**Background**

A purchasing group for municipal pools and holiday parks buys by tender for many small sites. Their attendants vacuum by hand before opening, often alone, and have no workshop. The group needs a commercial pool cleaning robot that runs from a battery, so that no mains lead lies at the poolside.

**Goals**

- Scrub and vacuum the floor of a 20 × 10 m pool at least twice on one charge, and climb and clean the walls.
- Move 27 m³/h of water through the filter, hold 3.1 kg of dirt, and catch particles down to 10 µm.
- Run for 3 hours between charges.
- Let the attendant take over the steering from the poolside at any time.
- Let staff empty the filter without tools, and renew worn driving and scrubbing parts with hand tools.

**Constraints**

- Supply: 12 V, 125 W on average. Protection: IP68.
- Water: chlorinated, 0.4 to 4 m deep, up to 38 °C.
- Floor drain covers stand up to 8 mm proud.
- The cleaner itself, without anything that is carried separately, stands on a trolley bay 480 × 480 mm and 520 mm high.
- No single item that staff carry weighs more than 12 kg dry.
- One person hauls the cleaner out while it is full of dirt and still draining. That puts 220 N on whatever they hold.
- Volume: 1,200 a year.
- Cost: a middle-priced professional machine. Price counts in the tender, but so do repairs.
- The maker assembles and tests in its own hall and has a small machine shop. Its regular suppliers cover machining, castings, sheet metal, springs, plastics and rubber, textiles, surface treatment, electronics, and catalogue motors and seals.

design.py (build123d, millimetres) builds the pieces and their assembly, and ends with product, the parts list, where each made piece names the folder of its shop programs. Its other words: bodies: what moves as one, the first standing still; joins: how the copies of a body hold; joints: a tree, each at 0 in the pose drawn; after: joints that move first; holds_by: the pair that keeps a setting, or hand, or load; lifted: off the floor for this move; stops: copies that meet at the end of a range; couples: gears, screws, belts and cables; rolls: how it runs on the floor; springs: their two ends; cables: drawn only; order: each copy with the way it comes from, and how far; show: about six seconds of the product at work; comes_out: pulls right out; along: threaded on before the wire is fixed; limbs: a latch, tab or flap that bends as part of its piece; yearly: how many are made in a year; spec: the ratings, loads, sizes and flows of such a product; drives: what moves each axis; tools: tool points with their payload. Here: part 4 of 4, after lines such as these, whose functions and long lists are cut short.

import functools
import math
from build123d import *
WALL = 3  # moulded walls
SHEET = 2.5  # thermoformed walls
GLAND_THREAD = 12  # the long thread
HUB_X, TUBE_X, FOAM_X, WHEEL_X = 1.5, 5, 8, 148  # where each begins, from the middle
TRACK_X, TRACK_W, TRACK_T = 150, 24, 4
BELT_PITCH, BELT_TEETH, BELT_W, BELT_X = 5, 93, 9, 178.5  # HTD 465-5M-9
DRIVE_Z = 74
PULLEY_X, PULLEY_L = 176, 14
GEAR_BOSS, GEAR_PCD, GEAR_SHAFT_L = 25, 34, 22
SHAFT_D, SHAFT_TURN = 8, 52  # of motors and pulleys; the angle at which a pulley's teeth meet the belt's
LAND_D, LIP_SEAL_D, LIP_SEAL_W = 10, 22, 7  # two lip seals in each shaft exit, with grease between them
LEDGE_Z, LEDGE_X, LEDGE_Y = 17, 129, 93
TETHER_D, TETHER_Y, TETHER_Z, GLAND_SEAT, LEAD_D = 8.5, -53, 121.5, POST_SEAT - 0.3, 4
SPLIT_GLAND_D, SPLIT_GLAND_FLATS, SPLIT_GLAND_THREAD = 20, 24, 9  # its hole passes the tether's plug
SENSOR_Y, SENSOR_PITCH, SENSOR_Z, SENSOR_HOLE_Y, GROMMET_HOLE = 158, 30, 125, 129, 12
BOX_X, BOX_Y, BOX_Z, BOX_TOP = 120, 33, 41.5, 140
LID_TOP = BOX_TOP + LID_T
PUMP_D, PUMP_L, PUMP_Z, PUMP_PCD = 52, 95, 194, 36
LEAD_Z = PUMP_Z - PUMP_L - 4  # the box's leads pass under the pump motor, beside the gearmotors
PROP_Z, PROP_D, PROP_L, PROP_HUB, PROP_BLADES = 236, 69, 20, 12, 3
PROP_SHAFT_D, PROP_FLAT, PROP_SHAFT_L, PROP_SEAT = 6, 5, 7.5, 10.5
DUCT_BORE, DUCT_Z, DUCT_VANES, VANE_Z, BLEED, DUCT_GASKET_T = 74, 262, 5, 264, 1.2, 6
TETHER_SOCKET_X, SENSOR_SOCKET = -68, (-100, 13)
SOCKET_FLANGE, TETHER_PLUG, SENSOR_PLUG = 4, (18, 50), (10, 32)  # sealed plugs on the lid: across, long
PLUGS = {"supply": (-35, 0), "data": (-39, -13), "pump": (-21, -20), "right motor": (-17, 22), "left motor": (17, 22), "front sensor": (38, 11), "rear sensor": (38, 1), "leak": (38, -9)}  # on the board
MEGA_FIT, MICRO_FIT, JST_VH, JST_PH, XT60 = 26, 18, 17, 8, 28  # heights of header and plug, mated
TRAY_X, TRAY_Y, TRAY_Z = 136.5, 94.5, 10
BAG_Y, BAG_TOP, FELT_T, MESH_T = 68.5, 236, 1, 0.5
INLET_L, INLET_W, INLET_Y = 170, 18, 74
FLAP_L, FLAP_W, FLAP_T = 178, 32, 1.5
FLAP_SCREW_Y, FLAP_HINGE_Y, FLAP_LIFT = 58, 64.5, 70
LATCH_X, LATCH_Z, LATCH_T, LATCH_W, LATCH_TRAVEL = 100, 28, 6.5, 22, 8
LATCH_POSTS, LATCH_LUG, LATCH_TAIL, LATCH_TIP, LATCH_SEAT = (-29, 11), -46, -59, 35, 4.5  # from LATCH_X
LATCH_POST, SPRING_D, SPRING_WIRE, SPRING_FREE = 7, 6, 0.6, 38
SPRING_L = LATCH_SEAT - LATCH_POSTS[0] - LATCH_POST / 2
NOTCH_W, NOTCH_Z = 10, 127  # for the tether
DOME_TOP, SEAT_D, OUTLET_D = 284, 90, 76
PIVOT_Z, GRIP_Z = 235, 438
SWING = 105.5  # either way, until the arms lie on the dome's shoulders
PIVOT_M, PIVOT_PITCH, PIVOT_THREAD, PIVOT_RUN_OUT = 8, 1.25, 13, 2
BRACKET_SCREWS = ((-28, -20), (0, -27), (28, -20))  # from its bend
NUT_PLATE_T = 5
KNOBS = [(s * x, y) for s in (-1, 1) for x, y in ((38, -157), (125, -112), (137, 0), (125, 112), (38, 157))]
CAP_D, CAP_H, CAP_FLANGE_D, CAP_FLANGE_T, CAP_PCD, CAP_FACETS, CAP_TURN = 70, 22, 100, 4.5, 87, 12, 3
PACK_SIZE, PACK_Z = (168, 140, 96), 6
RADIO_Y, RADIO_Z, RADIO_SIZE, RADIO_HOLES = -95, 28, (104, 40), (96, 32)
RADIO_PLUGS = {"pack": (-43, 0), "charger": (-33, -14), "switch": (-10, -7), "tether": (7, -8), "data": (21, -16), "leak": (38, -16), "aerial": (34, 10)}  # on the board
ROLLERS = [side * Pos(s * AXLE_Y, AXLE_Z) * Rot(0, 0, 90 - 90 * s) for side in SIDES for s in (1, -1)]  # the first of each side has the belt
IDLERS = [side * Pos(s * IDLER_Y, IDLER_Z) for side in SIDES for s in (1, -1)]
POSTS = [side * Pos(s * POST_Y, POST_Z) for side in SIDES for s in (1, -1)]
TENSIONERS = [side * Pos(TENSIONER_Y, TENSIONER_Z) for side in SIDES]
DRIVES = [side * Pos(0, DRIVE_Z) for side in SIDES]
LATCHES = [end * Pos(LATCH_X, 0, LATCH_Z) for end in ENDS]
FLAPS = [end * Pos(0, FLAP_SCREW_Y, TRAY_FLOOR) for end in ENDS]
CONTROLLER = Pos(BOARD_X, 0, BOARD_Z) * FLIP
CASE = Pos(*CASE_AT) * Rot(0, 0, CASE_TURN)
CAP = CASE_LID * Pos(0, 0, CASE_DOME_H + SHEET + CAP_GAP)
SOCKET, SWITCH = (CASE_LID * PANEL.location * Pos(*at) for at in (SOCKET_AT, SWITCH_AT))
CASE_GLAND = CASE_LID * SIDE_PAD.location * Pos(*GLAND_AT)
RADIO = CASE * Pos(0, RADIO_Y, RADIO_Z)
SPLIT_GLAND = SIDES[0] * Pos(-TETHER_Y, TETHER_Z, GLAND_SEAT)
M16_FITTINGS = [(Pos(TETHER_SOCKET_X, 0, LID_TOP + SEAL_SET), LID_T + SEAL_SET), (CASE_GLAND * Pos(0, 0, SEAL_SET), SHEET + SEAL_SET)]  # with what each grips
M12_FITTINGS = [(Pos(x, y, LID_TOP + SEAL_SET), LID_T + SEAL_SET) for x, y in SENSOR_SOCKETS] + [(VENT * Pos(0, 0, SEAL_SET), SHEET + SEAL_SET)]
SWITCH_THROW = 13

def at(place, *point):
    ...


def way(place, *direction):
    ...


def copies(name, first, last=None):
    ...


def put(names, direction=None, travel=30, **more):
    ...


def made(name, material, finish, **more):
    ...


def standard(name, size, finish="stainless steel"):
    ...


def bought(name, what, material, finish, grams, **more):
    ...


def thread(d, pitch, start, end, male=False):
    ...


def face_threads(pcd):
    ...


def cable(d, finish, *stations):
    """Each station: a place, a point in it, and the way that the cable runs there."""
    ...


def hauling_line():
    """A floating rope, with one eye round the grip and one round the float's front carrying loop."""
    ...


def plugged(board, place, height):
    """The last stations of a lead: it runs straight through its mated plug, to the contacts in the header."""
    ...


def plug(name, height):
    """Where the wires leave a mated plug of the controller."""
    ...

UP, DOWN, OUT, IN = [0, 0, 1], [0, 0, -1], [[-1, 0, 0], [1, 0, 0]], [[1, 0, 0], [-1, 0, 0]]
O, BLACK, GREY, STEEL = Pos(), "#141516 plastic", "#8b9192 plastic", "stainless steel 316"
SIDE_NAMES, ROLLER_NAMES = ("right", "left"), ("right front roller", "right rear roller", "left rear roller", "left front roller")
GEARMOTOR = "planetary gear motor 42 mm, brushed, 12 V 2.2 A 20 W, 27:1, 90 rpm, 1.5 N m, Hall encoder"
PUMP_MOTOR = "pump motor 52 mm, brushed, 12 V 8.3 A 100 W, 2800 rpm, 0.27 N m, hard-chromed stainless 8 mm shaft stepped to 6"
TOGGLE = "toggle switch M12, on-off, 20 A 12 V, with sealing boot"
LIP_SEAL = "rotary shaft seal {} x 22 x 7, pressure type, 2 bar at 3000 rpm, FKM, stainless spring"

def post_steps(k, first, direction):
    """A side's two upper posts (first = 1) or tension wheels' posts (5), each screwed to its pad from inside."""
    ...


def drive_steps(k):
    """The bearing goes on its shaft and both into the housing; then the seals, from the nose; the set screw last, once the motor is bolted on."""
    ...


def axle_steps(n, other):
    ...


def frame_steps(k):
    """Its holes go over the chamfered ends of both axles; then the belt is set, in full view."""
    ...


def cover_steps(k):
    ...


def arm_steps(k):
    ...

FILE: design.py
def bag_steps(n):
    steps = [put([f"Bag frame-{n}"]), put([f"Bag band-{n}"], in_place="opened")]
    for grade in ("Coarse", "Fine"):
        steps += [{"group": f"{grade} {n}", "steps": [put([f"{grade} bag panel-{n}"]), *[put([f"{grade} bag end-{2 * n - 1 + k}"], OUT[k]) for k in (0, 1)]]}, put([f"@{grade} {n}"], UP, 200)]
    return [{"group": f"bag {n}", "steps": steps}, put([f"@bag {n}"], UP, 200)]


product = {
    "name": "Tracked pool cleaning robot with floating battery",
    "yearly": 1200,
    "pieces": {
        **made("Chassis", "ABS", BLACK), **made("Dome", "ABS", "#1b1e24 plastic"), **made("Grille", "ABS", "#2a2c2e plastic"), **made("Duct", "ABS", BLACK),
        **made("Pump shroud", "ABS", BLACK), **made("Duct gasket", "foam", "black foam"), **made("Side frame", STEEL, "stainless steel"), **made("Bag frame", "PP", "white plastic"),
        **made("Side cover", "ABS", BLACK), **made("Handle arm", "ABS", BLACK), **made("Grip", "PVC", "#b4bcbb plastic"), **made("Grip plug", "PVC", GREY),
        **made("Handle bracket", STEEL, "polished stainless steel"),
        **made("Nut plate", STEEL, "stainless steel", threads=[thread(5, 0.8, (u, v, 0), (u, v, NUT_PLATE_T)) for u, v in BRACKET_SCREWS]),
        **made("Pivot pin", STEEL, "stainless steel", threads=[thread(PIVOT_M, PIVOT_PITCH, (0, 0, -PIVOT_RUN_OUT), (0, 0, -PIVOT_THREAD), True)]),
        **made("Clamp strip", STEEL, "stainless steel"), **made("Post", STEEL, "stainless steel"), **made("Axle", STEEL, "stainless steel"),
        **made("Belt post", STEEL, "stainless steel"), **made("Belt roller", "acetal (POM)", BLACK),
        **made("Track wheel", "ABS", BLACK), **made("Roller tube", "ABS", "#55595b plastic"), **made("Roller hub", "ABS", BLACK), **made("Foam sleeve", "foam", "#b3bdbf foam"),  # PVA foam
        **made("Track", "TPU", "black rubber"), **made("Tension wheel", "acetal (POM)", BLACK), **made("Drive pulley", "acetal (POM)", "white plastic"),
        **made("Drive shaft", STEEL, "stainless steel"), **made("Motor plate", "aluminium 5052-H32", "aluminium"), **made("Seal housing", "aluminium 6061-T6", "black anodised aluminium"),
        **made("Motor box", "PBT-GF30", "#232527 plastic"), **made("Box lid", "PBT-GF30", "#232527 plastic"), **made("Pump housing", "aluminium 6061-T6", "black anodised aluminium"), **made("Propeller", "PP-GF30", "#e6dfc4 plastic"),
        **made("Controller", "FR4", "green"), **made("Radio board", "FR4", "green"), **made("Trim float", "foam", "white foam"), **made("Roller core", "foam", "white foam"),  # closed-cell PE
        **made("Bottom plate", "ABS", BLACK), **made("Latch", "acetal (POM)", GREY), **made("Latch keeper", STEEL, "stainless steel"), **made("Latch spring", "stainless steel 304", "stainless steel"),
        **made("Inlet flap", "rubber EPDM", "black rubber"), **made("Bag hoop", STEEL, "stainless steel"),
        **made("Coarse bag panel", "fabric", "#c9d3d6 fabric"), **made("Coarse bag end", "fabric", "#c9d3d6 fabric"),  # polyester mesh, 250 micron
        **made("Fine bag panel", "felt", "white felt"), **made("Fine bag end", "felt", "white felt"),  # polyester felt, 5 micron; the bags are emptied through their frames and have no zip
        **made("Case hull", "ASA", "#777d80 plastic"), **made("Case lid", "ASA", "#8b9597 plastic"), **made("Case gasket", "foam", "black foam"),  # closed-cell EPDM
        **made("Aerial cap", "ASA", "white plastic"), **made("Pack strap", STEEL, "stainless steel"),
        **standard("Plastic screw", "TAPPING 4.2x16"), **standard("Short plastic screw", "TAPPING 4.2x13"), **standard("Float screw", "TAPPING 4.2x70"), **standard("Small plastic screw", "TAPPING 2.9x9.5"),
        **standard("Frame screw", "ISO7045 M5x12"), **standard("Post screw", "ISO7045 M5x16"), **standard("Small screw", "ISO7045 M3x10"), **standard("Motor screw", "ISO4762 M4x8"), **standard("Pump screw", "ISO4762 M4x16"), **standard("Plate screw", "ISO4762 M3x8"),
        **standard("Brush screw", "ISO10642 M4x12", "blackened stainless steel"), **standard("Flap screw", "ISO10642 M4x10"), **standard("Cap screw", "ISO10642 M4x12"), **standard("Case bolt", "ISO4017 M5x20"),
        **standard("Set screw", "ISO4026 M4x5"), **standard("Cross pin", "ISO2338 3x16"), **standard("E-clip", "DIN6799 6"), **standard("Bolt nut", "ISO4035 M5"),
        "Insulating washer": {"bought": "NYLON M4"},  # between stainless screws and anodised flanges
        **standard("Pivot nut", "ISO7040 M8"), **standard("Cap nut", "DIN1587 M4"), **standard("Socket nut", "DIN1587 M3"),  # closed nuts on bonded seals shut the lid's screw holes
        "Bearing inner ring": {"bought": "BEARING 6901"}, "Bearing outer ring": {"bought": "BEARING 6901"},
        **bought("Housing O-ring", "ORING 52x2.5", "rubber EPDM", "black rubber", 1), **bought("Pump O-ring", "ORING 56x2.5", "rubber EPDM", "black rubber", 1), **bought("Cap O-ring", "ORING 70x2.5", "rubber EPDM", "black rubber", 1),
        **bought("Lid O-ring", "O-ring 192 x 3, EPDM", "rubber EPDM", "black rubber", 5),
        **bought("Lip seal", LIP_SEAL.format(LAND_D), "rubber FKM", "black rubber", 5), **bought("Pump seal", LIP_SEAL.format(SHAFT_D), "rubber FKM", "black rubber", 5),
        **bought("Wave washer", "wave spring washer 12.6 x 17.5 x 0.25, three waves, free height 1.6, 45 N/mm", STEEL, "stainless steel", 0.3, flexible=True),
        **bought("Post washer", "large washer 5.3 x 20 x 1.5", STEEL, "stainless steel", 3.5),
        **bought("Float washer", "large washer 4.3 x 15 x 1", STEEL, "stainless steel", 1.3), **bought("Thrust washer", "acetal washer 10.3 x 20 x 1", "acetal (POM)", BLACK, 0.3),
        **bought("Bush", "flanged plain bush 10 x 12 x 10, flange 18, plastic", "filled pa6 with solid lubricant", "dark grey plastic", 0.71),
        **bought("Drive belt", "timing belt round-tooth 5 mm, 9 wide, endless, 465 long, 93 teeth, glass-fibre cords", "rubber", "black rubber", 14, flexible=True),
        **bought("Gearmotor", GEARMOTOR, "steel and zinc", "steel", 610, threads=face_threads(GEAR_PCD)), **bought("Gearmotor shaft", GEARMOTOR, "steel C45", "steel", 12),
        **bought("Pump motor", PUMP_MOTOR, "zinc steel", "black paint", 880, threads=face_threads(PUMP_PCD)),
        **bought("Pump shaft", PUMP_MOTOR, STEEL, "stainless steel", 23, threads=[thread(3, 0.5, (0, 0, PROP_Z - PUMP_Z + PROP_SHAFT_L), (0, 0, PROP_Z - PUMP_Z + PROP_SHAFT_L - 10))]),
        **bought("Side brush", "strip brush block 85 mm, soft nylon bristle", "PA6", "#2b2c31 plastic", 14), **bought("Drain valve", "umbrella valve 30 mm", "silicone", "black rubber", 1.5),
        **bought("Infrared sensor", "infrared obstacle sensor 3.3 V 20 mA, potted, IP68", "PC", BLACK, 18), **bought("Desiccant", "silica gel sachet 10 g, self-adhesive", "paper", "#d9b88a paper", 10),
        **bought("Leak probe", "water leak probe, two electrodes, self-adhesive", "FR4", "green", 2), **bought("Bag band", "elastic band 10 x 1.6, endless", "silicone", "white rubber", 9),
        **bought("Tether gland", "cable gland M16 x 1.5, long thread 12 mm, nylon, IP68", "PA6", BLACK, 6.4, threads=[thread(16, 1.5, (0, 0, 0), (0, 0, -GLAND_THREAD), True)]), **bought("Tether gland nut", "gland locknut M16 x 1.5, nylon", "PA6", BLACK, 1.3, threads=[thread(16, 1.5, (0, 0, 0), (0, 0, 5))]),
        **bought("Split gland", "split cable gland M20 x 1.5, for a cable with its plug on, nylon", "PA6", BLACK, 9, threads=[thread(SPLIT_GLAND_D, 1.5, (0, 0, 0), (0, 0, -SPLIT_GLAND_THREAD), True)]),
        **bought("Split gland nut", "gland locknut M20 x 1.5, nylon", "PA6", BLACK, 2, threads=[thread(SPLIT_GLAND_D, 1.5, (0, 0, 0), (0, 0, 5))]),
        **bought("Tether socket", "circular connector, panel M16 x 1.5, keyed, 2 x 20 A and 2 signal contacts, potted leads, IP68", "PA6", BLACK, 12,
                 threads=[thread(16, 1.5, (0, 0, 0), (0, 0, -GLAND_THREAD), True), thread(12, 1, (0, 0, SOCKET_FLANGE), (0, 0, SOCKET_FLANGE - 7))]),
        **bought("Tether plug", "circular cable plug, keyed, 2 x 20 A and 2 signal contacts, moulded on, IP68", "PA6", BLACK, 18, threads=[thread(12, 1, (0, 0, 0), (0, 0, -6), True)]),
        **bought("Sensor socket", "circular connector M8 A, 3 pins, panel M12 x 1.5, potted leads, IP68", "PA6", BLACK, 5,
                 threads=[thread(12, 1.5, (0, 0, 0), (0, 0, -GLAND_THREAD), True), thread(8, 1, (0, 0, SOCKET_FLANGE), (0, 0, SOCKET_FLANGE - 7))]),
        **bought("Sensor plug", "circular cable plug M8 A, 3 pins, moulded on, IP68", "PA6", BLACK, 4, threads=[thread(8, 1, (0, 0, 0), (0, 0, -6), True)]),
        **bought("Case vent", "membrane vent M12 x 1.5, ePTFE, nylon, IP68", "PA6", GREY, 2, threads=[thread(12, 1.5, (0, 0, 0), (0, 0, -10), True)]),
        **bought("Sensor gland nut", "gland locknut M12 x 1.5, nylon", "PA6", BLACK, 1, threads=[thread(12, 1.5, (0, 0, 0), (0, 0, 5))]),
        **bought("Tether gland seal", "gland sealing washer M16, 1 mm, EPDM", "rubber EPDM", "black rubber", 0.1), **bought("Sensor gland seal", "gland sealing washer M12, 1 mm, EPDM", "rubber EPDM", "black rubber", 0.1),
        **bought("Socket gasket", "flange gasket for connector shell 17, 1 mm, EPDM", "rubber EPDM", "black rubber", 1),
        **bought("Grommet", "rubber grommet for a 12 mm hole, 12 x 7, 3 mm panel, slit, EPDM", "rubber EPDM", "black rubber", 0.5, flexible=True),
        **bought("Strap pad", "self-adhesive foam pad 20 x 30 x 3", "foam", "black foam", 0.3),
        **bought("Seal washer", "bonded seal M4, 4.5 x 7 x 1, stainless with EPDM lip", STEEL, "stainless steel", 0.2), **bought("Small seal washer", "bonded seal M3, 3.6 x 7.5 x 1, stainless with EPDM lip", STEEL, "stainless steel", 0.2),
        **bought("Battery pack", "LiFePO4 battery pack 12.8 V 40 Ah, with protection board (BMS 20 A) and thermistor", "PVC", "#2457a6 plastic", 4400),
        **bought("Case knob", "knurled thumb nut M5, 17 mm, nylon with brass thread", "PA6", BLACK, 4, threads=[thread(5, 0.8, (0, 0, 0), (0, 0, 11.5))]),
        **bought("Charging socket", "circular connector, shell 17, square flange, 7 sockets, 13 A, IP67", "PA6", BLACK, 22), **bought("Aerial", "2.4 GHz disc aerial, self-adhesive, with U.FL lead", "FR4", BLACK, 3),
        **bought("Switch", TOGGLE, "bakelite", BLACK, 21, threads=[thread(12, 1, (0, 0, -SHEET), (0, 0, 7), True)]), **bought("Switch lever", TOGGLE, "brass C360", "black rubber", 6),
        **bought("Switch boot", "sealing boot nut M12 x 1", "silicone", "black rubber", 4, threads=[thread(12, 1, (0, 0, 0), (0, 0, 7))]),
    },
    "bodies": {
        "frame": ["Chassis-1"],
        **{name: [f"{p}-{n}" for p in ("Track wheel", "Roller tube", "Roller core", "Roller hub", "Foam sleeve", "Bush")] + [f"Bush-{n + 4}"] for n, name in enumerate(ROLLER_NAMES, 1)},
        **{f"{side} drive": [f"{p}-{n}" for p in ("Gearmotor shaft", "Drive shaft", "Set screw", "Cross pin", "Drive pulley", "E-clip", "Bearing inner ring")] for n, side in enumerate(SIDE_NAMES, 1)},
        **{f"tension wheel {n}": [f"Tension wheel-{n}"] for n in range(1, 5)},
        **{f"{side} belt roller": [f"Belt roller-{n}"] for n, side in enumerate(SIDE_NAMES, 1)},
        "pump": ["Pump shaft-1", "Propeller-1", "Small screw-1"],
        "handle": [*copies("Handle arm", 1, 2), "Grip-1", *copies("Grip plug", 1, 2), *copies("Plastic screw", 30, 31)],
        "filter plate": ["Bottom plate-1", *copies("Latch keeper", 1, 2), *copies("Latch spring", 1, 2), *copies("Small plastic screw", 5, 8), *copies("Inlet flap", 1, 2), *copies("Clamp strip", 3, 4), *copies("Flap screw", 1, 6),
                         *copies("Bag hoop", 1, 4), *[c for name in ("Bag frame", "Bag band", "Coarse bag panel", "Fine bag panel") for c in copies(name, 1, 2)], *copies("Coarse bag end", 1, 4), *copies("Fine bag end", 1, 4),
                         *[c for name in ("Case bolt", "Bolt nut", "Case knob") for c in copies(name, 11, 14)]],
        **{f"{side} latch": [f"Latch-{n}"] for n, side in enumerate(SIDE_NAMES, 1)},
        "switch": ["Switch lever-1"],
    },
    "joins": [
        *[[f"{a}-{n}", f"{b}-{n}", "press"] for n in range(1, 5) for a, b in (("Foam sleeve", "Roller tube"), ("Roller core", "Roller tube"), ("Bush", "Track wheel"))],
        *[[f"Bush-{n + 4}", f"Roller hub-{n}", "press"] for n in range(1, 5)],
        *[[f"{a}-{n}", f"{b}-{n}", "press"] for n in (1, 2) for a, b in (("Bearing outer ring", "Seal housing"), ("Lip seal", "Seal housing"), ("Bearing inner ring", "Drive shaft"), ("Cross pin", "Drive shaft"))],
        *[[f"Lip seal-{n + 2}", f"Seal housing-{n}", "press"] for n in (1, 2)], *[[f"Pump seal-{n}", "Pump housing-1", "press"] for n in (1, 2)],
        *[[f"E-clip-{n}", f"Drive shaft-{n}", "snap"] for n in (1, 2)],
        *[[f"Grommet-{n}", "Chassis-1", "snap"] for n in (1, 2)], *[[f"Drain valve-{n}", "Chassis-1", "snap"] for n in range(1, 5)],
        *[[f"Grip plug-{n}", "Grip-1", "glue"] for n in (1, 2)], *[[f"{end}-{n}", f"Roller tube-{n}", "glue"] for n in range(1, 5) for end in ("Track wheel", "Roller hub")],  # solvent cement
        ["Desiccant-1", "Motor box-1", "glue"], ["Leak probe-1", "Motor box-1", "glue"], ["Leak probe-2", "Case hull-1", "glue"], ["Duct gasket-1", "Pump shroud-1", "glue"],
        ["Aerial-1", "Aerial cap-1", "glue"], *[[f"Strap pad-{n}", "Pack strap-1", "glue"] for n in (1, 2)],  # self-adhesive
        *[[f"Bag hoop-{n}", "Bottom plate-1", "glue"] for n in range(1, 5)],  # epoxy
        *[[f"{grade} bag end-{2 * n - k}", f"{to}-{n}", "sew"] for grade in ("Coarse", "Fine") for to in (f"{grade} bag panel", "Bag frame") for n in (1, 2) for k in (0, 1)],
        *[[f"{grade} bag panel-{n}", f"Bag frame-{n}", "sew"] for grade in ("Coarse", "Fine") for n in (1, 2)], *[[f"Bag band-{n}", f"Bag frame-{n}", "press"] for n in (1, 2)],
    ],
    "joints": [
        *[{"name": f"{side} drive", "type": "hinge", "on": "frame", "moves": f"{side} drive", "at": at(place, 0, 0, PULLEY_X), "axis": [1, 0, 0]} for side, place in zip(SIDE_NAMES, DRIVES)],
        *[{"name": name, "type": "hinge", "on": "frame", "moves": name, "at": at(place, 0, 0, WHEEL_X), "axis": [1, 0, 0]} for name, place in zip(ROLLER_NAMES, ROLLERS)],
        *[{"name": f"tension wheel {n}", "type": "hinge", "on": "frame", "moves": f"tension wheel {n}", "at": at(place, 0, 0, TRACK_X), "axis": [1, 0, 0]} for n, place in enumerate(IDLERS, 1)],
        *[{"name": f"{side} belt roller", "type": "hinge", "on": "frame", "moves": f"{side} belt roller", "at": at(place, 0, 0, BELT_X), "axis": [1, 0, 0]} for side, place in zip(SIDE_NAMES, TENSIONERS)],
        {"name": "pump", "type": "hinge", "on": "frame", "moves": "pump", "at": [0, 0, PROP_Z], "axis": UP},
        # The grip's buoyancy, 0.8 N m, swings it against the wave washers' 0.34 N m. In air they keep it upright on a 10 degree slope (0.08 N m).
        {"name": "handle", "type": "hinge", "on": "frame", "moves": "handle", "at": [0, 0, PIVOT_Z], "axis": [1, 0, 0], "range": [-SWING, SWING], "holds_by": "load"},
        {"name": "filter plate", "type": "slide", "on": "frame", "moves": "filter plate", "at": [0, 0, LEDGE_Z], "axis": DOWN, "range": [0, BAG_TOP], "comes_out": True, "lifted": True,
         "after": {f"{side} latch": LATCH_TRAVEL for side in SIDE_NAMES}, "holds_by": ["Latch-1", "Chassis-1"]},
        *[{"name": f"{side} latch", "type": "slide", "on": "filter plate", "moves": f"{side} latch", "at": at(LATCHES[k], 0, 0, 0), "axis": IN[k], "range": [0, LATCH_TRAVEL]} for k, side in enumerate(SIDE_NAMES)],
        {"name": "switch", "type": "hinge", "on": "frame", "moves": "switch", "at": at(SWITCH, 0, 0, 5), "axis": way(SWITCH, -1, 0, 0), "range": [0, 2 * SWITCH_THROW], "holds_by": ["Switch-1", "Switch lever-1"]},
    ],
    "stops": [*[{"joint": "handle", "at": s * SWING, "between": ["Handle arm-1", "Dome-1"]} for s in (-1, 1)],
              *[{"joint": f"{side} latch", "at": end, "between": [f"Latch-{n}", "Bottom plate-1"]} for n, side in enumerate(SIDE_NAMES, 1) for end in (0, LATCH_TRAVEL)]],
    "couples": [
        *[{"follows": ROLLER_NAMES[2 * k], "drive": f"{side} drive", "between": [f"Track wheel-{2 * k + 1}", f"Drive pulley-{k + 1}"], "belt": f"Drive belt-{k + 1}"} for k, side in enumerate(SIDE_NAMES)],
        *[{"follows": f"{side} belt roller", "drive": f"{side} drive", "between": [f"Belt roller-{n}", f"Drive pulley-{n}"], "belt": f"Drive belt-{n}", "crossed": True} for n, side in enumerate(SIDE_NAMES, 1)],
        *[{"follows": ROLLER_NAMES[2 * k + 1], "drive": ROLLER_NAMES[2 * k], "between": [f"Track wheel-{2 * k + 2}", f"Track wheel-{2 * k + 1}"], "belt": f"Track-{k + 1}"} for k in (0, 1)],
        *[{"follows": f"tension wheel {2 * k + n}", "drive": ROLLER_NAMES[2 * k], "between": [f"Tension wheel-{2 * k + n}", f"Track wheel-{2 * k + 1}"], "belt": f"Track-{k + 1}"} for k in (0, 1) for n in (1, 2)],
    ],
    # 90 rpm x 18 / 40 on 104 mm rollers is 13.2 m/min, with 3.3 N m at each side's rollers. Each driver limits its motor to 3.4 A, which is the peak torque.
    "drives": [*[{"joint": f"{side} drive", "by": [f"Gearmotor-{n}", f"Gearmotor shaft-{n}"], "rated": 1.5, "peak": 2.3, "speed": 540, "brake": False} for n, side in enumerate(SIDE_NAMES, 1)],
               {"joint": "pump", "by": ["Pump motor-1", "Pump shaft-1"], "rated": 0.27, "peak": 0.3, "speed": 16800, "brake": False}],
    "tools": [{"on": "Bottom plate-1", "at": [0, 0, 80], "payload_kg": 3.1}],
    "rolls": {"along": [0, -1, 0], "wheels": [[name, f"Foam sleeve-{n}"] for n, name in enumerate(ROLLER_NAMES, 1)], "driven_by": ROLLER_NAMES[0]},
    "limbs": [{"name": f"{end} flap", "of": f"Inlet flap-{n}", "box": [[-FLAP_L, FLAP_HINGE_Y - FLAP_SCREW_Y, -1], [FLAP_L, FLAP_W, FLAP_T + 1]], "range": [0, FLAP_LIFT],
               "at": at(place, 0, FLAP_HINGE_Y - FLAP_SCREW_Y, FLAP_T), "axis": way(place, 1, 0, 0)} for n, (end, place) in enumerate(zip(("front", "rear"), FLAPS), 1)],
    "springs": [{"copy": f"Latch spring-{k + 1}", "from": ["filter plate", at(LATCHES[k], LATCH_SEAT - SPRING_L, 0, SPRING_D / 2 + 0.1)], "to": [f"{side} latch", at(LATCHES[k], LATCH_SEAT, 0, SPRING_D / 2 + 0.1)]} for k, side in enumerate(SIDE_NAMES)],
    # Rails: 12.8 V from the pack, about 9.8 A in use, 12.7 A at rated load (pump 8.3 A, drives 2.2 A each), 16.1 A with all three at their peak (9.3 A and 3.4 A each),
    # through an XT60 plug, the 20 A fuse on the radio board and the 20 A toggle switch, which cuts every drive, then two thin-walled 2.5 mm2 cores (2.9 across) of the 5 m tether;
    # its other two cores are RS-485 and have plugs of their own, with a TVS array at each. The supply's Mega-Fit plugs take 2.5 mm2 and 23 A. The charging socket reaches the pack through a blocking diode and the same fuse.
    # 3.3 V, 0.1 A from a switching regulator on each board: processor, gyroscope and compass, encoders, infrared sensors; in the float, the radio.
    # Gearmotors and their Hall encoders: a MOSFET bridge each, with dead time, whose shunt and comparator hold the current to 3.4 A; six-core leads with 8.5 A Micro-Fit plugs.
    # Pump: a MOSFET with a shunt and amplifier (0.25 V per A) that sense overload and dry running, two 1.5 mm2 wires, a 10 A plug.
    # Tether and infrared sensors (three cores) plug into sealed sockets on the box's lid. A leak probe in the box and one in the float: two-core leads. There are no brakes or fans.
    "cables": [
        hauling_line(),
        cable(TETHER_D, "#4a4a4c rubber",
              (M16_FITTINGS[0][0], (0, 0, SOCKET_FLANGE + TETHER_PLUG[1]), UP), (O, (-92, -23, 233), (-0.7, -0.7, 0)), (O, (-115.5, TETHER_Y + 6, 198), (0, -0.12, -1)), (O, (-115.5, TETHER_Y, 147), DOWN), (SPLIT_GLAND, (0, 0, 0), UP), (SPLIT_GLAND, (0, 0, 20), UP),
              (O, (-185, TETHER_Y, NOTCH_Z - 0.5), (-1, 0, 0.05)), (O, (-220, -30, 90), (-0.15, 0.45, -0.9)), (O, (-246, 18, 26), (-0.5, 0.65, -0.5)), (O, (-292, 100, 5), (-0.25, 1, 0)), (O, (-200, 290, 5), (0.75, 0.65, 0)),
              (O, (100, 400, 60), (1, -0.05, 0.3)), (O, (450, 240, 176), (1, -0.55, 0.3)), (O, (735, 20, 264), (1, -0.6, 0.03)), (O, (905, -38, 214), (0.05, -0.15, -1)), (CASE_GLAND, (0, 0, 32), DOWN), (CASE_GLAND, (0, 0, -11), DOWN)),
        *[cable(d, "black rubber", (O, (TETHER_SOCKET_X, pin_y, LID_TOP - GLAND_THREAD), DOWN), (O, (-36, y, LEAD_Z), OUT[1]), (O, (20, y, LEAD_Z), OUT[1]), *plugged(CONTROLLER, PLUGS[name], high))
          for name, d, pin_y, y, high in (("supply", 4, -3, -12, MEGA_FIT), ("data", 2, 2, 10, JST_PH))],
        *[cable(2.4, f"{colour} rubber", (O, (10, 19 + s * 2, PUMP_Z - PUMP_L), DOWN), (O, (21, 20 + s * 2, LEAD_Z - 5), OUT[1]), (O, (plug("pump", JST_VH)[0] - 20, 20 + s * 1.3, LEAD_Z - 4), OUT[1]), *plugged(Pos(0, s * 1.3) * CONTROLLER, PLUGS["pump"], JST_VH))
          for s, colour in ((-1, "red"), (1, "black"))],
        # The leads of the gearmotors and the probe lie in loops, so that the lid is plugged while it is held 150 mm clear of the box.
        *[cable(3, "black rubber", (O, (s * 11, -17, DRIVE_Z - 8), (-0.3, -1, 0)), (O, (s * 11 - 16, -26, 65 + s * 2), OUT[0]), (O, (-80, -26, 65 + s * 2), OUT[0]), (O, (-99 + s * 2, -26, 80), UP), (O, (-80, -26, LEAD_Z - 1 - s * 2), OUT[1]),
                (O, (plug(f"{side} motor", MICRO_FIT)[0] - 16, -25, LEAD_Z - 1 - s * 2), OUT[1]), *plugged(CONTROLLER, PLUGS[f"{side} motor"], MICRO_FIT))
          for s, side in zip((-1, 1), SIDE_NAMES)],
        cable(2, "blue rubber", (O, (0, 5, BOX_Z + WALL + 3), (0, 1, 0.5)), (O, (-20, 26, 58), OUT[0]), (O, (-80, 26, 58), OUT[0]), (O, (-97, 26, 75), UP), (O, (-80, 26, 92), OUT[1]), (O, (90, 26, 92), OUT[1]), *plugged(CONTROLLER, PLUGS["leak"], JST_PH)),
        *[cable(LEAD_D, "black rubber", (O, (0, s * (SENSOR_Y - 8), 104), (0, -s, 0)), (O, (0, s * SENSOR_HOLE_Y, 118), UP), (O, (0, s * SENSOR_HOLE_Y, 166), UP), (O, (-24, s * 110, 188), OUT[0]), (O, (-98, s * 102, 186), OUT[0]),
                (O, (-128, s * 72, 192), (0, -s, 0.2)), (O, (-126, s * 24, 200), (0.3, -s, 0.3)), (O, (-112, s * 13, 202), OUT[1]), (place, (0, 0, SOCKET_FLANGE + SENSOR_PLUG[1]), DOWN))
          for s, (place, wall) in zip((-1, 1), M12_FITTINGS)],
        *[cable(2, "black rubber", (place, (0, 0, -GLAND_THREAD), DOWN), (O, (-70, s * 16 - 2, LEAD_Z), OUT[1]), (O, (45, s * 16 - 2, LEAD_Z), OUT[1]), (O, (96, plug(f"{end} sensor", JST_PH)[1], 106), OUT[1]), *plugged(CONTROLLER, PLUGS[f"{end} sensor"], JST_PH))
          for s, end, (place, wall) in zip((-1, 1), ("front", "rear"), M12_FITTINGS)],
        cable(4, "red rubber", (CASE, (-66, -PACK_SIZE[1] / 2, 66), (0, -1, 0)), (CASE, (-56, -92, 76), (0.8, -0.4, 0.2)), *plugged(RADIO, RADIO_PLUGS["pack"], XT60)),
        cable(4, "red rubber", (SWITCH, (0, -5, -SHEET - 28), DOWN), (CASE, (20, -86, 120), (-0.8, -0.2, -0.6)), *plugged(RADIO, RADIO_PLUGS["switch"], MEGA_FIT)),
        cable(4, "black rubber", (SOCKET, (0, 0, -15), DOWN), (CASE, (-8, -100, 120), DOWN), *plugged(RADIO, RADIO_PLUGS["charger"], JST_VH)),
        *[cable(d, "black rubber", (CASE_GLAND, (u, 0, -11), DOWN), (CASE, (92 + u, -26, 124), (0, -1, 0)), (CASE, (82 + u, -88 - u, 114), (-0.8, -0.6, -0.2)), (CASE, (36, -108 - u, 102), (-1, -0.1, -0.4)), *plugged(RADIO, RADIO_PLUGS[name], high))
          for name, d, u, high in (("tether", 4, -1.5, MEGA_FIT), ("data", 2, 2, JST_PH))],
        cable(2, "blue rubber", (CASE, (0, RADIO_Y, WALL + 2), (0, -1, 0.3)), (CASE, (22, -122, 24), (0.5, -0.1, 1)), (CASE, (33, -118, 46), (0.3, 1, 0.3)), *plugged(RADIO, RADIO_PLUGS["leak"], JST_PH)),
        cable(1.2, "grey rubber", (CAP, (0, 0, CAP_H - WALL - 1), DOWN), (CAP, (0, 0, -8), DOWN), (CASE, (12, -50, 154), (0.2, -1, -0.3)), (CASE, (30, -78, 108), DOWN), (RADIO, (*RADIO_PLUGS["aerial"], 4), DOWN)),
    ],
    "order": [
        put(["Bottom plate-1"]), put(copies("Inlet flap", 1, 2), UP), put(copies("Clamp strip", 3, 4), UP), put(copies("Flap screw", 1, 6), DOWN),
        *[put([f"Latch-{k + 1}"], path=[[LATCH_TRAVEL * v for v in IN[k]], [0, 0, 30]]) for k in (0, 1)], put(copies("Latch spring", 1, 2), UP), put(copies("Latch keeper", 1, 2), UP), put(copies("Small plastic screw", 5, 8), UP),
        put(copies("Case bolt", 11, 14), DOWN, 60), put(copies("Bolt nut", 11, 14), UP), put(copies("Bag hoop", 1, 4), UP, 45), *bag_steps(1), *bag_steps(2), put(copies("Case knob", 11, 14), UP),
        {"group": "robot", "steps": [
            put(["Chassis-1"]),
            *[step for k in (0, 1) for step in (*post_steps(k, 5, lambda n: OUT[k]), put(copies("Drain valve", 2 * k + 1, 2 * k + 2), OUT[k], 12))],
            put(copies("Grommet", 1, 2), UP), put(copies("Infrared sensor", 1, 2), DOWN), put(copies("Short plastic screw", 5, 8), DOWN),
            put(["Split gland-1"], OUT[0], 15), put(["Split gland nut-1"], IN[0], 12),
            {"group": "box", "steps": [put(["Motor box-1"]), put(["Desiccant-1", "Leak probe-1"], UP, 90)]},
            put(["@box"], UP, 125), put(copies("Plastic screw", 10, 13), DOWN),
            *drive_steps(0), *drive_steps(1),

            {"group": "lid", "steps": [  # pump and sockets are plugged into the controller here, on the bench
                put(["Box lid-1"]),
                put(["Tether gland seal-1", *copies("Sensor gland seal", 1, 2)], UP), put(["Tether socket-1", *copies("Sensor socket", 1, 2)], UP), put(["Tether gland nut-1", *copies("Sensor gland nut", 1, 2)], DOWN),
                put(["Controller-1"], DOWN), put(copies("Small plastic screw", 1, 4), DOWN),
                {"group": "pump", "steps": [
                    put(["Pump housing-1"]), put(["Pump motor-1", "Pump shaft-1"], DOWN, 115), put(copies("Seal washer", 1, 4), UP), put(copies("Pump screw", 1, 4), UP),
                    put(["Pump seal-1"], UP, 45), put(["Pump seal-2"], UP, 45), put(["Pump O-ring-1"], in_place="opened")]},
                put(["@pump"], UP, 70), put(copies("Insulating washer", 9, 12), UP), put(copies("Plastic screw", 26, 29), UP)]},
            put(["Lid O-ring-1"], UP), put(["@lid"], UP, 55), put(copies("Plastic screw", 14, 25), UP), put(["Tether plug-1", *copies("Sensor plug", 1, 2)], UP),
            put(["Pump shroud-1"], UP, 60), put(copies("Plate screw", 9, 12), UP, 65), put(["Propeller-1"], UP), put(["Small screw-1"], UP), put(["Duct gasket-1"], UP),
            # Chassis and rollers lie in a nest, which holds the axles at their distance until the side frames are on.
            axle_steps(1, 4), put(["@axle 1"], [0, -1, 0], 80), axle_steps(2, 3), put(["@axle 2"], [0, 1, 0], 80),
            put(copies("Drive belt", 1, 2), in_place="wound"),  # the endless belts are slipped on slack
            *frame_steps(0), *frame_steps(1), put(copies("Track", 1, 2), in_place="opened"),
            *[step for k in (0, 1) for step in post_steps(k, 1, lambda n: [0, math.copysign(1, POSTS[n - 1].position.Y), 0])],
            put(copies("Trim float", 1, 4), UP), put(copies("Float washer", 1, 4), UP), put(copies("Float screw", 1, 4), UP, 75),
            *cover_steps(0), *cover_steps(1),
            {"group": "grip", "steps": [put(["Grip-1"]), *[put([f"Grip plug-{k + 1}"], OUT[k]) for k in (0, 1)]]},
            {"group": "dome", "steps": [put(["Dome-1"]), put(["Grille-1"], UP), put(["Duct-1"], DOWN, 180), put(["Plastic screw-1"], UP),
                                        *arm_steps(0), put(["@grip"], IN[0]), *arm_steps(1), *[put([f"Plastic screw-{k + 30}"], OUT[k]) for k in (0, 1)]]},
            put(["@dome"], UP, 160), put(copies("Short plastic screw", 1, 4), UP)]},
        put(["@robot"], UP, BAG_TOP, aside={f"Latch-{k + 1}": [LATCH_TRAVEL * v for v in IN[k]] for k in (0, 1)}),
        {"group": "case lid", "steps": [
            put(["Case lid-1"]), {"group": "cap", "steps": [put(["Aerial cap-1"]), put(["Aerial-1", "Cap O-ring-1"], DOWN)]}, put(["@cap"], UP), put(copies("Cap screw", 1, 4), UP), put(copies("Seal washer", 5, 8), DOWN, 12), put(copies("Cap nut", 1, 4), DOWN, 12),
            put(["Socket gasket-1"], way(SOCKET, *UP)), put(["Charging socket-1"], way(SOCKET, *UP)), put(copies("Small screw", 2, 5), way(SOCKET, *UP)),
            put(copies("Small seal washer", 1, 4), way(SOCKET, *DOWN), 12), put(copies("Socket nut", 1, 4), way(SOCKET, *DOWN), 12),
            put(["Switch-1", "Switch lever-1"], path=[way(SWITCH, 0, 0, -10), way(SWITCH * Rot(SWITCH_THROW, 0, 0), 0, 0, -25)]), put(["Switch boot-1"], way(SWITCH, *UP)),
            put(["Tether gland seal-2"], way(CASE_GLAND, *UP), 15), put(["Tether gland-1"], way(CASE_GLAND, *UP), 15), put(["Tether gland nut-2"], way(CASE_GLAND, *DOWN), 12),
            put(["Sensor gland seal-3"], UP), put(["Case vent-1"], UP), put(["Sensor gland nut-3"], DOWN, 12)]},
        {"group": "case", "steps": [
            put(["Case hull-1"]), put(["Leak probe-2", "Battery pack-1"], UP, 114), {"group": "strap", "steps": [put(["Pack strap-1"]), put(copies("Strap pad", 1, 2), DOWN, 89)]},
            put(["@strap"], UP, 94), put(copies("Plastic screw", 32, 33), UP), put(["Radio board-1"], UP, 89), put(copies("Small plastic screw", 9, 12), UP),
            put(copies("Case bolt", 1, 10), DOWN), put(copies("Bolt nut", 1, 10), UP), put(["Case gasket-1"], UP, 40), put(["@case lid"], UP, 45), *[put([f"Case knob-{n}"], path=[[0, 0, 13], way(CASE, x / 5, y / 5, 0)]) for n, (x, y) in enumerate(KNOBS, 1)]]},
        put(["@case"], UP, 60),
    ],
    "show": [
        {"move": {"pump": 720, "front flap": FLAP_LIFT, "rear flap": FLAP_LIFT}, "seconds": 0.8},
        {"move": {"right drive": 720, "left drive": 720, "pump": 3600, "handle": -25}, "seconds": 1.8, "steady": True},
        {"move": {"right drive": 1080, "left drive": 1080, "pump": 5040, "handle": 0}, "seconds": 0.9, "steady": True},
        {"move": {"right drive": 0, "left drive": 0, "pump": 7920, "handle": 90}, "seconds": 2.2, "steady": True},
        {"move": {"pump": 8640, "front flap": 0, "rear flap": 0, "handle": 0}, "seconds": 0.8},
    ],
    "spec": {
        "grams": 9000 + 5400,
        "volts": 12, "watts": 125, "ip": 68, "run_hours": 3,
        "flows": [{"of": "water", "bar": 0.05, "in": [0, -INLET_Y, TRAY_Z + 1], "out": [0, DUCT_BORE / 4, DOME_TOP - 1], "open": {"front flap": FLAP_LIFT, "rear flap": FLAP_LIFT}}],  # 27 m3/h
        "loads": [{"on": "Grip-1", "newtons": 220, "way": UP}, {"on": "Bottom plate-1", "newtons": 130, "way": DOWN},  # lifted out full of dirt and water
                  {"joint": "handle", "newtons": 150}],
    },
}
